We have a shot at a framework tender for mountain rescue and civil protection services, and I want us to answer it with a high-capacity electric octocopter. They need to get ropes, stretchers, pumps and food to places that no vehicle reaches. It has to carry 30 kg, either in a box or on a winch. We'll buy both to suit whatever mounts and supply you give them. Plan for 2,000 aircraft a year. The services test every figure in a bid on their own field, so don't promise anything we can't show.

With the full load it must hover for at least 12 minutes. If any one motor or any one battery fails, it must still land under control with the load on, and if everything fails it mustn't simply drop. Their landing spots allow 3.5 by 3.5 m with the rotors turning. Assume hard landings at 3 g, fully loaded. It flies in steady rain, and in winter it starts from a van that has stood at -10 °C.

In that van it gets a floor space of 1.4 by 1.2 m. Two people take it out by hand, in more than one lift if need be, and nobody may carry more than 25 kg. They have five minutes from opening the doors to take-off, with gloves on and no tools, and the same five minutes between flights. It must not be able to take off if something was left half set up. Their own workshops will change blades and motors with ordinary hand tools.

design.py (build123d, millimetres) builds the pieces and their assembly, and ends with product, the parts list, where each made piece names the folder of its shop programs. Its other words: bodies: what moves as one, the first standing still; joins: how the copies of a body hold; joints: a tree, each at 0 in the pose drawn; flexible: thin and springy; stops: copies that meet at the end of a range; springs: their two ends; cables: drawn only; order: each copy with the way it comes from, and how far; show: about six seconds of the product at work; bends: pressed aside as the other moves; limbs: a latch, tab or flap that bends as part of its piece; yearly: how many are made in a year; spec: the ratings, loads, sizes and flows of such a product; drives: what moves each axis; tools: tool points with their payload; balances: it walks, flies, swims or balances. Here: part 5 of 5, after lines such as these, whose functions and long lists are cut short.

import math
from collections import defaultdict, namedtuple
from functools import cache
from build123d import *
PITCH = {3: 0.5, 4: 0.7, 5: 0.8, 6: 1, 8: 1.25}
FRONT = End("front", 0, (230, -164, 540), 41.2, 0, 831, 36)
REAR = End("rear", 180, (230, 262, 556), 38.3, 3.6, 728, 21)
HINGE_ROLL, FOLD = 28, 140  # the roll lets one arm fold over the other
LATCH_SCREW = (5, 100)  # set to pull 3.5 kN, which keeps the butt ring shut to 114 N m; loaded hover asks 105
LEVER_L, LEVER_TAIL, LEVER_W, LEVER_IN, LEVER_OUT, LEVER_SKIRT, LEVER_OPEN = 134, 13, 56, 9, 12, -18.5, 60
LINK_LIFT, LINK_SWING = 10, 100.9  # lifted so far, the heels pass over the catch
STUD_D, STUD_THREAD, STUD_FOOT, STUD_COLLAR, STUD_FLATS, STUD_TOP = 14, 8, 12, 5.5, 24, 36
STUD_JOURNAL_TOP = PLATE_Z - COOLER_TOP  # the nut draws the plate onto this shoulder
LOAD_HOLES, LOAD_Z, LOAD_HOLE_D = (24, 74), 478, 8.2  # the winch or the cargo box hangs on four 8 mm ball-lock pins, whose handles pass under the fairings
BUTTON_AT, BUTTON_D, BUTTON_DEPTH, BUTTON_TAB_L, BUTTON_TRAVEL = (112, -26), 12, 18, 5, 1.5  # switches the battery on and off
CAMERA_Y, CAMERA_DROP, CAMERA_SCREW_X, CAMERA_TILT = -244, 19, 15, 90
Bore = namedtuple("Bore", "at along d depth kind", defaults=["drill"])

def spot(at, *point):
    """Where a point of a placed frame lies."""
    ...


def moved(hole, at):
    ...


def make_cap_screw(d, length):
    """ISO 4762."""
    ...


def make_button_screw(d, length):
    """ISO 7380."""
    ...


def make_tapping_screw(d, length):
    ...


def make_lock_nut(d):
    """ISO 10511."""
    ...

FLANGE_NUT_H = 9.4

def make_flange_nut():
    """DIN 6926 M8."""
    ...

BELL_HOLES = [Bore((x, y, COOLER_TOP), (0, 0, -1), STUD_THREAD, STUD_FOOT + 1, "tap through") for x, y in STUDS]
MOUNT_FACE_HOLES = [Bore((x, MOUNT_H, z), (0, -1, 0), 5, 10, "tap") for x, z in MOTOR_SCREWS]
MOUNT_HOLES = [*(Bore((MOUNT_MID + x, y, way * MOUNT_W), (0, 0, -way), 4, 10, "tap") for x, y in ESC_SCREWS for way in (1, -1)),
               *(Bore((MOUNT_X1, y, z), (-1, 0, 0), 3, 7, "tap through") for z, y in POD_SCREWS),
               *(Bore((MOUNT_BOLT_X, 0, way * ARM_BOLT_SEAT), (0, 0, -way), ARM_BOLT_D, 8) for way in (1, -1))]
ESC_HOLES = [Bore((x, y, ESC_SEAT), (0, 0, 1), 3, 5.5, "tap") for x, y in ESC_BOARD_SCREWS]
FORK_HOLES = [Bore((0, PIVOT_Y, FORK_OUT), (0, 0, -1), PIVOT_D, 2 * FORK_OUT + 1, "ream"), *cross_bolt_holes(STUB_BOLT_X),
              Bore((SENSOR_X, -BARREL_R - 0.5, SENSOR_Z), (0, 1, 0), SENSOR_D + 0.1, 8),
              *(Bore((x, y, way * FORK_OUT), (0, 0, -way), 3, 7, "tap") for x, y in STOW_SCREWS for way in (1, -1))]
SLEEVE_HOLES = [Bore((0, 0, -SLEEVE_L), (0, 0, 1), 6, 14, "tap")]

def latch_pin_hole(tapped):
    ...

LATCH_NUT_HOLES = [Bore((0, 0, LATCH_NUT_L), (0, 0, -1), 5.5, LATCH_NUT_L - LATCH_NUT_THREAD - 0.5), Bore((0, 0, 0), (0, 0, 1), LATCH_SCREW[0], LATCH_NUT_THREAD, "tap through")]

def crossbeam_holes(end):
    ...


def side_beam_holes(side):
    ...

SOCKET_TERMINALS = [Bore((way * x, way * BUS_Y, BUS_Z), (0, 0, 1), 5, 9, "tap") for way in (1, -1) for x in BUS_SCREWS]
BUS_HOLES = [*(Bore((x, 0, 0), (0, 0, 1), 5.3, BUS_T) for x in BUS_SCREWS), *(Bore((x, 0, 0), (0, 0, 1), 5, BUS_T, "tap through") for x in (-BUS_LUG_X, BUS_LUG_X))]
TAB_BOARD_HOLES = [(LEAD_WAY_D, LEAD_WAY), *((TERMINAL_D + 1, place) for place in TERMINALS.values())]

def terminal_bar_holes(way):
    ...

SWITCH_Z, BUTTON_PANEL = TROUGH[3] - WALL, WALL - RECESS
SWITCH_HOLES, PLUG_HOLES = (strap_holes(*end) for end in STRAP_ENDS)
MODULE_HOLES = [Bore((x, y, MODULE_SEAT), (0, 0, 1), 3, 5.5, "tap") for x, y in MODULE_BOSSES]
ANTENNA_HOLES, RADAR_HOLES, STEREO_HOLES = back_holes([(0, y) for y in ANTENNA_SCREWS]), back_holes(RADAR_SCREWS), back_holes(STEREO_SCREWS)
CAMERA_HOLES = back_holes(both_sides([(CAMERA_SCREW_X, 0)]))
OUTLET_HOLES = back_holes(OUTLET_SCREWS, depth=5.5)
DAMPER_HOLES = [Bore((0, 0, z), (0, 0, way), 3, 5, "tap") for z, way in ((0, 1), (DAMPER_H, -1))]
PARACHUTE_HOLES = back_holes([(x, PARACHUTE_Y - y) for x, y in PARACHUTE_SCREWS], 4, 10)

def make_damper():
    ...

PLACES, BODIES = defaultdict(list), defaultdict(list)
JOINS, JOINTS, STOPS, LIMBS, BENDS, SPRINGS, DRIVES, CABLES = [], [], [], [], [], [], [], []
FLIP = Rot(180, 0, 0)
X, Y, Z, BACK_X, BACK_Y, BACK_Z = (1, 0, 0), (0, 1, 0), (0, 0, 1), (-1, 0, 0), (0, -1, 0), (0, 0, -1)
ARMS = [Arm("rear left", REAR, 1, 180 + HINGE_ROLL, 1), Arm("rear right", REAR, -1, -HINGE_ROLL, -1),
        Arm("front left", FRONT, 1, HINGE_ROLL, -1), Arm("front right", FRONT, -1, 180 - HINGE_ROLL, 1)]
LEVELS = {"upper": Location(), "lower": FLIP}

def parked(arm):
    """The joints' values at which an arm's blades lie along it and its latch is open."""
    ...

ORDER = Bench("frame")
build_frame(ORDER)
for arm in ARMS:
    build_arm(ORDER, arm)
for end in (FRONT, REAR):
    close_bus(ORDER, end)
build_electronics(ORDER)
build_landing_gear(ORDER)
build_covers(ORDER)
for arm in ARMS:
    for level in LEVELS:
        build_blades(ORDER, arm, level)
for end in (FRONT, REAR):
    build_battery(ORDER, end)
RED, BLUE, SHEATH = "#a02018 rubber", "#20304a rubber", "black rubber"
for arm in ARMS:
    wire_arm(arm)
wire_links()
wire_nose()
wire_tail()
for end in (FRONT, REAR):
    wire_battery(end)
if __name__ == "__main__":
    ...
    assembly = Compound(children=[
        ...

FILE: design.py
        *[at * make_cap_screw(5, 80) for at in PLACES["Arm bolt"]],  # Arm bolt
        *[at * make_cap_screw(5, 12) for at in PLACES["Motor screw"]],  # Motor screw
        *[at * make_cap_screw(*LATCH_SCREW) for at in PLACES["Latch screw"]],  # Latch screw
        *[at * make_cap_screw(4, 16) for at in PLACES["Cap screw M4x16"]],  # Cap screw M4x16
        *[at * make_cap_screw(4, 35) for at in PLACES["Cap screw M4x35"]],  # Cap screw M4x35
        *[at * make_button_screw(3, 6) for at in PLACES["Button screw M3x6"]],  # Button screw M3x6
        *[at * make_button_screw(3, 8) for at in PLACES["Button screw M3x8"]],  # Button screw M3x8
        *[at * make_button_screw(3, 25) for at in PLACES["Button screw M3x25"]],  # Button screw M3x25
        *[at * make_button_screw(3, 30) for at in PLACES["Button screw M3x30"]],  # Button screw M3x30
        *[at * make_button_screw(4, 10) for at in PLACES["Button screw M4x10"]],  # Button screw M4x10
        *[at * make_button_screw(4, 12) for at in PLACES["Button screw M4x12"]],  # Button screw M4x12
        *[at * make_button_screw(4, 16) for at in PLACES["Button screw M4x16"]],  # Button screw M4x16
        *[at * make_button_screw(5, 10) for at in PLACES["Button screw M5x10"]],  # Button screw M5x10
        *[at * make_button_screw(5, 12) for at in PLACES["Button screw M5x12"]],  # Button screw M5x12
        *[at * make_button_screw(6, 10) for at in PLACES["Button screw M6x10"]],  # Button screw M6x10
        *[at * make_button_screw(6, 12) for at in PLACES["Button screw M6x12"]],  # Button screw M6x12
        *[at * make_button_screw(6, 16) for at in PLACES["Button screw M6x16"]],  # Button screw M6x16
        *[at * make_tapping_screw(2.9, 9.5) for at in PLACES["Tapping screw 2.9x9.5"]],  # Tapping screw 2.9x9.5
        *[at * make_tapping_screw(3.5, 9.5) for at in PLACES["Tapping screw 3.5x9.5"]],  # Tapping screw 3.5x9.5
        *[at * make_tapping_screw(3.5, 16) for at in PLACES["Tapping screw 3.5x16"]],  # Tapping screw 3.5x16
        *[at * make_lock_nut(4) for at in PLACES["Lock nut M4"]],  # Lock nut M4
        *[at * make_lock_nut(5) for at in PLACES["Lock nut M5"]],  # Lock nut M5
        *[at * make_flange_nut() for at in PLACES["Lock nut M8"]],  # Lock nut M8
        *[at * make_damper() for at in PLACES["Damper"]],  # Damper
    ])


# ---------------------------------------------------------------- Product
BLACK, DARK, GREY, CARBON, NYLON = "#26262a paint", "#2e2e32 plastic", "#a4a4ae plastic", "#1e1e22 plastic", "PA6-GF30"
TOUGH_STEEL, PLATED, BUTTON = "alloy steel 42CrMo4", "zinc steel", "panel push button 12 mm, momentary, flush, 2 A, IP67"
STATOR, CAMERA_UNIT = "wound outrunner motor stator 100 x 37, 48 rpm/V, 52 V 4000 W", "pilot camera on a one-axis servo gimbal, 12 V 3 W"
STUD_THREADS = [Bore((0, 0, -STUD_FOOT), (0, 0, 1), STUD_THREAD, STUD_FOOT), Bore((0, 0, STUD_TOP), (0, 0, -1), STUD_THREAD, STUD_TOP - STUD_JOURNAL_TOP)]


def threads(holes, shanks):
    listed = [(False, hole) for hole in holes if "tap" in hole.kind] + [(True, shank) for shank in shanks]
    entries = [{"male": male, "d": bore.d, "pitch": PITCH[bore.d], "from": bore.at, "to": spot(Pos(*bore.at), *(Vector(bore.along) * bore.depth))} for male, bore in listed]
    return {"threads": entries} if entries else {}


def button_thread(male, z0, z1):
    return {"threads": [{"male": male, "d": BUTTON_D, "pitch": 0.75, "from": (0, 0, z0), "to": (0, 0, z1)}]}


def made(folder, material, finish, holes=(), shanks=()):
    return {"folder": folder, "material": material, "finish": finish, **threads(holes, shanks)}


def casting(folder, holes=()):
    return made(folder, "aluminium A380", BLACK, holes)


def bought(name, material, finish, grams, holes=(), shanks=()):
    return {"bought": name, "material": material, "finish": finish, "grams": grams, **threads(holes, shanks)}


def standard(name):
    """Plated black against rust; machine screws without a lock nut go in with thread-locker"""
    return {"bought": name, "finish": "blackened steel"}


def spun(turns):
    return {f"{arm.name} {level} rotor": 360 * turns for arm in ARMS for level in LEVELS}


PARKED = {joint: value for arm in ARMS for joint, value in parked(arm).items()}

product = {
    "name": "Coaxial cargo octocopter",
    "yearly": 2000,
    "pieces": {
        "Front crossbeam": made("front_crossbeam", "aluminium A356", BLACK, crossbeam_holes(FRONT)),
        "Rear crossbeam": made("rear_crossbeam", "aluminium A356", BLACK, crossbeam_holes(REAR)),
        "Left side beam": made("left_side_beam", "aluminium 6061-T6", BLACK, side_beam_holes(1)),
        "Right side beam": made("right_side_beam", "aluminium 6061-T6", BLACK, side_beam_holes(-1)),
        "Battery guide": made("battery_guide", NYLON, DARK),
        "Keyed battery guide": made("keyed_battery_guide", NYLON, DARK),
        "Battery socket": bought("sealed blade battery socket 60 V 350 A, 650 A for 10 s, IP67 open or mated, with floating contacts, data pins and two fused 10 A taps", "PBT-GF30", DARK, 130, SOCKET_TERMINALS),
        "Socket gasket": made("socket_gasket", "foam", SHEATH),
        "Bus plate": made("bus_plate", "copper", "tin", BUS_HOLES),
        "Bus housing": made("bus_housing", "PBT-GF30 V0", DARK),
        "Bus lid": made("bus_lid", "PBT-GF30 V0", DARK),
        "Bus seal": made("bus_seal", "TPE", SHEATH),
        "Cable lug": bought("tubular cable lug 16 mm2, M5, with shrink sleeve", "copper", "tin", 8),
        "Harness grommet": bought("rubber grommet for a hole of 22, bore 19", "rubber EPDM", SHEATH, 0.8),
        "Duct grommet": bought("oval rubber grommet for a slot of 13 x 24, bore 11.6 x 22.6", "rubber EPDM", SHEATH, 0.6),
        "Phase grommet": made("phase_grommet", "TPE", SHEATH),
        "Carrier grommet": bought("rubber grommet for a hole of 10, bore 7", "rubber EPDM", SHEATH, 0.2),
        "Cable grip": made("cable_grip", "TPE", SHEATH),
        "Landing hoop": made("landing_hoop", "aluminium 6061-T6", BLACK),
        "Leg clamp": casting("leg_clamp"),
        "Front crossbar": made("front_crossbar", "aluminium 6061-T6", BLACK),
        "Rear crossbar": made("rear_crossbar", "aluminium 6061-T6", BLACK),
        "Left tee half": made("left_tee_half", NYLON, DARK),
        "Right tee half": made("right_tee_half", NYLON, DARK),
        "Root tube": bought("roll-wrapped carbon tube 60 x 56 x 235, ends ground to 60 h9, drilled", "carbon fibre", CARBON, 133),
        "Front outer tube": bought("roll-wrapped carbon tube 60 x 56 x 599, ends ground to 60 h9, drilled", "carbon fibre", CARBON, 338),
        "Rear outer tube": bought("roll-wrapped carbon tube 60 x 56 x 496, ends ground to 60 h9, drilled", "carbon fibre", CARBON, 280),
        "Hinge fork": casting("hinge_fork", FORK_HOLES),
        "Hinge knuckle": casting("hinge_knuckle"),
        "Pivot sleeve": made("pivot_sleeve", "stainless steel 304", "stainless steel", SLEEVE_HOLES),
        "Pivot washer": standard("ISO7089 M6"),
        "Hinge spacer": made("hinge_spacer", "acetal (POM)", DARK),
        "Stow catch": made("stow_catch", "stainless spring steel 301", "blackened steel") | {"flexible": True},
        "Latch lever": casting("latch_lever"),
        "Heel plate": made("heel_plate", TOUGH_STEEL, PLATED),
        "Strike plate": made("strike_plate", TOUGH_STEEL, PLATED),
        "Long latch pin": made("long_latch_pin", TOUGH_STEEL, PLATED, [latch_pin_hole(True)]),
        "Short latch pin": made("short_latch_pin", TOUGH_STEEL, PLATED),
        "Latch nut": made("latch_nut", "aluminium 6061-T6", "aluminium", LATCH_NUT_HOLES),
        "Disc springs": bought("four conical spring washers DIN 6796 M5 in series, 5 kN/mm, on a hardened washer 5.3 x 11 x 2", "spring steel", PLATED, 3.9),
        "Safety catch": made("safety_catch", NYLON, "#d9561e plastic"),
        "Catch spring": made("catch_spring", "stainless steel 304", "stainless steel"),
        "Catch pin": standard("ISO2338 3x30"),
        "Latch sensor": bought("inductive proximity sensor 6 x 15 for all metals, range 1.5 mm, 5 V", "stainless steel 303", "stainless steel", 3),
        "Motor mount": casting("motor_mount", MOUNT_HOLES + MOUNT_FACE_HOLES + [moved(hole, FLIP) for hole in MOUNT_FACE_HOLES]),
        "Motor base": casting("motor_base"),
        "Motor shaft": made("motor_shaft", TOUGH_STEEL, "blackened steel"),
        "Stator stack": bought(STATOR, "electrical steel M270-35A", "#2c3a30 paint", 583),
        "Stator windings": bought(STATOR, "copper", "copper", 351),
        "Magnet ring": bought("outrunner rotor ring 110 x 101 x 39, 42 magnets on a steel yoke", "steel", "nickel", 423),
        "Motor bell": casting("motor_bell", BELL_HOLES),
        "Bearing outer ring": {"bought": "BEARING 6003"},
        "Bearing inner ring": {"bought": "BEARING 6003"},
        "Bearing spacer": bought("precision spacer sleeve 17.2 x 22 x 28", "aluminium", "aluminium", 11),
        "Shim ring": bought("ground steel shim 17 x 22 x 0.5, from a set in steps of 0.05", "spring steel", "steel", 0.6),
        "Circlip": bought("shaft circlip DIN 471 17 x 1, groove 16.2 x 1.1", "spring steel", "blackened steel", 0.83) | {"flexible": True},
        "Cooling cover": made("cooling_cover", NYLON, DARK),
        "Blade stud": made("blade_stud", "bolt steel 23MnB4", PLATED, shanks=STUD_THREADS),
        "Blade washer": bought("ptfe-faced thrust washer 14 x 26 x 1.5", "steel", DARK, 4),
        "Wave washer": bought("wave spring washer 15 x 22 x 0.25, for 15 mm shaft, 35 N", "spring steel", "blackened steel", 0.39) | {"flexible": True},
        "Clockwise blade": made("clockwise_blade", "PPS-GF40", "#4a4a50 plastic"),
        "Anticlockwise blade": made("anticlockwise_blade", "PPS-GF40", "#4a4a50 plastic"),
        "Clamp plate": casting("clamp_plate"),
        "Controller cover": casting("controller_cover", ESC_HOLES),
        "Controller board": made("controller_board", "FR4", "green"),
        "Controller gasket": made("controller_gasket", "rubber EPDM", SHEATH),
        "Supply plug": bought("keyed power plug with board socket, 2 poles of 4.5 mm, 60 V 50 A, 90 A for 10 s", "PA6", "#d8b020 plastic", 11),
        "Phase plug": bought("board socket with three coded single plugs 7.4 across, pins of 4.5 mm, 60 V 50 A, 90 A for 10 s", "PA6", "#d8b020 plastic", 16),
        "Thermal pad": bought("self-adhesive soft gap pad 42 x 26 x 1.5, 6 W/mK", "silicone", "grey rubber", 5),
        "Pod cover": made("pod_cover", NYLON, DARK),
        "Pod seal": bought("self-adhesive flat seal 65 x 74 x 1.5", "rubber EPDM", SHEATH, 1.7),
        "Lamp lens": made("lamp_lens", "PC", "clear"),
        "Lamp board": made("lamp_board", "FR4", "green"),
        "Nose carrier": made("nose_carrier", "aluminium 5052-H32", "aluminium"),
        "Tail carrier": made("tail_carrier", "aluminium 5052-H32", "aluminium"),
        "Distribution board": made("distribution_board", "FR4", "green"),
        "Module case": casting("module_case", MODULE_HOLES),
        "Flight board": made("flight_board", "FR4", "green"),
        "Radio board": bought("radio link and ADS-B module 42 x 44 with four U.FL antenna sockets, 5 V 3 W", "FR4", "green", 14),
        "Flight socket": bought("board socket 2 x 12, pitch 2.54", "PBT-GF30", DARK, 1.8),
        "Radio socket": bought("board socket 2 x 4, pitch 2.54", "PBT-GF30", DARK, 0.6),
        "Radar": bought("phased-array radar module 24 GHz, 12 V 6 W", "PC", DARK, 110, RADAR_HOLES),
        "Stereo camera": bought("stereo vision module, 222 mm base, 5 V 2 W", "aluminium", BLACK, 120, STEREO_HOLES),
        "Antenna": bought("RTK satellite receiver with link and ADS-B antenna in one dome 48 x 38, CAN, 5 V 1 W", "ASA", GREY, 45, ANTENNA_HOLES),
        "Compass": bought("potted three-axis compass 21.6 x 40 with lead, CAN, 5 V 0.2 W", "PC", DARK, 18),
        "Link antenna": bought("self-adhesive antenna 2.4 and 5.8 GHz, 50 x 14, with U.FL lead", "FR4", DARK, 1.5),
        "Payload outlet": bought("keyed flange socket 16 mm, 4 poles, 125 V 10 A", "zinc", "nickel", 22, OUTLET_HOLES),
        "Parachute": bought("parachute pack for 110 kg, 4.6 litres, with its own cell, controller, fall sensors and igniter", "PA6-GF30", DARK, 2700, PARACHUTE_HOLES),
        "Camera yoke": bought(CAMERA_UNIT, "aluminium", BLACK, 24, CAMERA_HOLES),
        "Camera head": bought(CAMERA_UNIT, "aluminium", BLACK, 20),
        "Nose cover": made("nose_cover", "ASA", GREY),
        "Chin cover": made("chin_cover", "ASA", GREY),
        "Tail cover": made("tail_cover", "ASA", GREY),
        "Left fairing": made("left_fairing", "ASA", GREY),
        "Right fairing": made("right_fairing", "ASA", GREY),
        "Battery shell": made("battery_shell", "PC-ABS V0", DARK),
        "Battery head": made("battery_head", "PC-ABS V0", DARK),
        "Battery handle": made("battery_handle", NYLON, DARK),
        "Cell": bought("lithium pouch cell 3.73 V 38 Ah, 228 x 204 x 6.4, with two solderable tabs 64 wide", "lithium cell", "aluminium", 700),
        "Heater mat": bought("self-adhesive heater mat 52 V 24 W with thermostat and thermal fuse, on 5.7 mm of soft foam", "foam", "#a0522d rubber", 50),
        "Cell cradle": made("cell_cradle", "foam", SHEATH),
        "Thermistor": bought("self-adhesive film thermistor NTC 10k, 25 x 4 x 0.5, with lead", "PET", "#b07820 plastic", 0.3),
        "Tab board": made("tab_board", "FR4", "green"),
        "Plus bar": made("plus_bar", "copper", "tin", terminal_bar_holes(1)),
        "Minus bar": made("minus_bar", "copper", "tin", terminal_bar_holes(-1)),
        "Battery strap": made("battery_strap", "copper", "tin"),
        "Battery deck": made("battery_deck", "PC-ABS V0", DARK),
        "Breather": bought("self-adhesive breather membrane 10 across on a polyester backing, IP67", "PET", "white plastic", 0.05),
        "Battery plug": bought("sealed blade battery plug 60 V 350 A, 650 A for 10 s, with data pins and M6 terminals", "PBT-GF30", DARK, 85, PLUG_HOLES),
        "Battery switch": bought("finned solid-state high-side battery switch 100 V 350 A, 650 A for 10 s, 0.3 milliohm, with fuse, precharge, low-side shunt and M6 terminals", "aluminium", BLACK, 260,
                                 SWITCH_HOLES),
        "Button body": bought(BUTTON, "stainless steel 304", "stainless steel", 5) | button_thread(True, 0, -12),
        "Button cap": bought(BUTTON, "stainless steel 304", "stainless steel", 0.8),
        "Button nut": bought(BUTTON, "nickel brass", "nickel", 1.1) | button_thread(False, -BUTTON_PANEL, -BUTTON_PANEL - 3),
        "Management board": made("management_board", "FR4", "green"),
        "Frame screw": standard("ISO4762 M5x20"),
        "Frame dowel": standard("ISO2338 5x16"),
        "Arm bolt": standard("ISO4762 M5x80"),
        "Motor screw": standard("ISO4762 M5x12"),
        "Latch screw": standard("ISO4762 M5x100"),
        "Cap screw M4x16": standard("ISO4762 M4x16"),
        "Cap screw M4x35": standard("ISO4762 M4x35"),
        "Button screw M3x6": standard("ISO7380 M3x6"),
        "Button screw M3x8": standard("ISO7380 M3x8"),
        "Button screw M3x25": standard("ISO7380 M3x25"),
        "Button screw M3x30": standard("ISO7380 M3x30"),
        "Button screw M4x10": standard("ISO7380 M4x10"),
        "Button screw M4x12": standard("ISO7380 M4x12"),
        "Button screw M4x16": standard("ISO7380 M4x16"),
        "Button screw M5x10": standard("ISO7380 M5x10"),
        "Button screw M5x12": standard("ISO7380 M5x12"),
        "Button screw M6x10": standard("ISO7380 M6x10"),
        "Button screw M6x12": standard("ISO7380 M6x12"),
        "Button screw M6x16": standard("ISO7380 M6x16"),
        "Tapping screw 2.9x9.5": standard("TAPPING 2.9x9.5"),
        "Tapping screw 3.5x9.5": standard("TAPPING 3.5x9.5"),
        "Tapping screw 3.5x16": standard("TAPPING 3.5x16"),
        "Lock nut M4": standard("ISO10511 M4"),
        "Lock nut M5": standard("ISO7040 M5"),
        "Lock nut M8": bought("flanged lock nut DIN 6926 M8", "steel", "blackened steel", 8, [Bore((0, 0, 0), Z, STUD_THREAD, FLANGE_NUT_H, "tap")]),
        "Damper": bought("silicone gel bobbin 8 x 15, M3 at both ends, 0.3 N/mm", "silicone", "grey rubber", 1.6, DAMPER_HOLES),  # eight carry the modules at 14 Hz, under the rotors' 22
    },
    "bodies": dict(BODIES),
    "joins": JOINS,
    "joints": JOINTS,
    "stops": STOPS,
    "limbs": LIMBS,
    "bends": BENDS,
    "springs": SPRINGS,
    "drives": DRIVES,
    "tools": [{"on": "Left side beam-1", "at": (0, sum(LOAD_HOLES) / 2, LOAD_Z), "payload_kg": 30}],  # between the load holes of both side beams
    "balances": True,
    # Rails and what they feed
    #   52 V, 325 A in hover and 616 A for 10 s, from both batteries or from one: 14 cells in series on the tab board -> terminal bars -> fused switch, worked by the button
    #     -> straps -> plug -> socket -> bus plates in their housing; a pair of 16 mm2 links, plus beside minus, in each side beam ties front and rear
    #   52 V, 1.1 A in each battery: fuse on the tab board -> management board -> heater mats. Each of the 15 sense taps has its fuse at the tab
    #   52 V, 41 A in hover and 77 A peak each: bus plates -> two 6 mm2 silicone leads in the arm -> supply plug -> controller board -> phase plug -> stator.
    #     The controller reads the floating phase and limits the current by its shunt; the motors have no encoder and no holding brake
    #   52 V, 10 A: fused taps of the sockets -> distribution board, from both sockets through diodes, and -> payload outlet, with CAN
    #   12 V, 2 x 1 A: converters on the distribution board -> front radar, pilot camera and its servo; rear radar. Each load has its own resettable fuse and lead
    #   5 V, 2 x 1 A: likewise -> one dome, one stereo camera and two latch sensors each, and the compass
    #   5 V, 2 x 1 A: likewise -> radio board; flight board, which falls back on the radio's rail
    #   Each arm's signal lead carries CAN, the enable line and two throttle pulses to the upper controller; short leads go on to the lower one and to the lamp
    #   Heading comes from the two domes' satellite fixes, and from the compass in the front left leg, far from the links
    #   Radio: four coaxial leads, to the two domes and to the two antennas in the chin
    #   Stopping: when the enable line falls, each controller shorts its phases and so brakes its rotor. The line falls on command, when the flight board fails,
    #     or when the parachute pulls it down; armed in flight, the parachute then fires from its own cell, and it also fires by its own fall sensors
    "cables": CABLES,
    "order": ORDER.steps,
    "show": [{"move": spun(3) | {"camera": CAMERA_TILT}, "seconds": 2.5, "steady": True},
             {"move": {joint: value + spun(3).get(joint, 0) for joint, value in PARKED.items() if not joint.endswith(("lever", "link"))} | {"camera": 0}, "seconds": 1},
             {"move": {f"{arm.name} lever": LEVER_OPEN for arm in ARMS}, "seconds": 0.4},
             {"move": {f"{arm.name} link": LINK_LIFT for arm in ARMS}, "seconds": 0.2},
             *({"move": {f"{end.name} {side} arm": FOLD}, "seconds": 0.7} for side in ("left", "right") for end in (REAR, FRONT))],  # one side at a time, so that it stands
    "spec": {"grams": 73000, "volts": 52, "hot": {f"Heater mat-{k}": 40 for k in range(1, 5)},
             "loads": [{"on": f"Motor mount-{k}", "newtons": 280, "way": Z} for k in (1, 3)]},  # two rotors at full thrust, less the weight of pod and arm
}
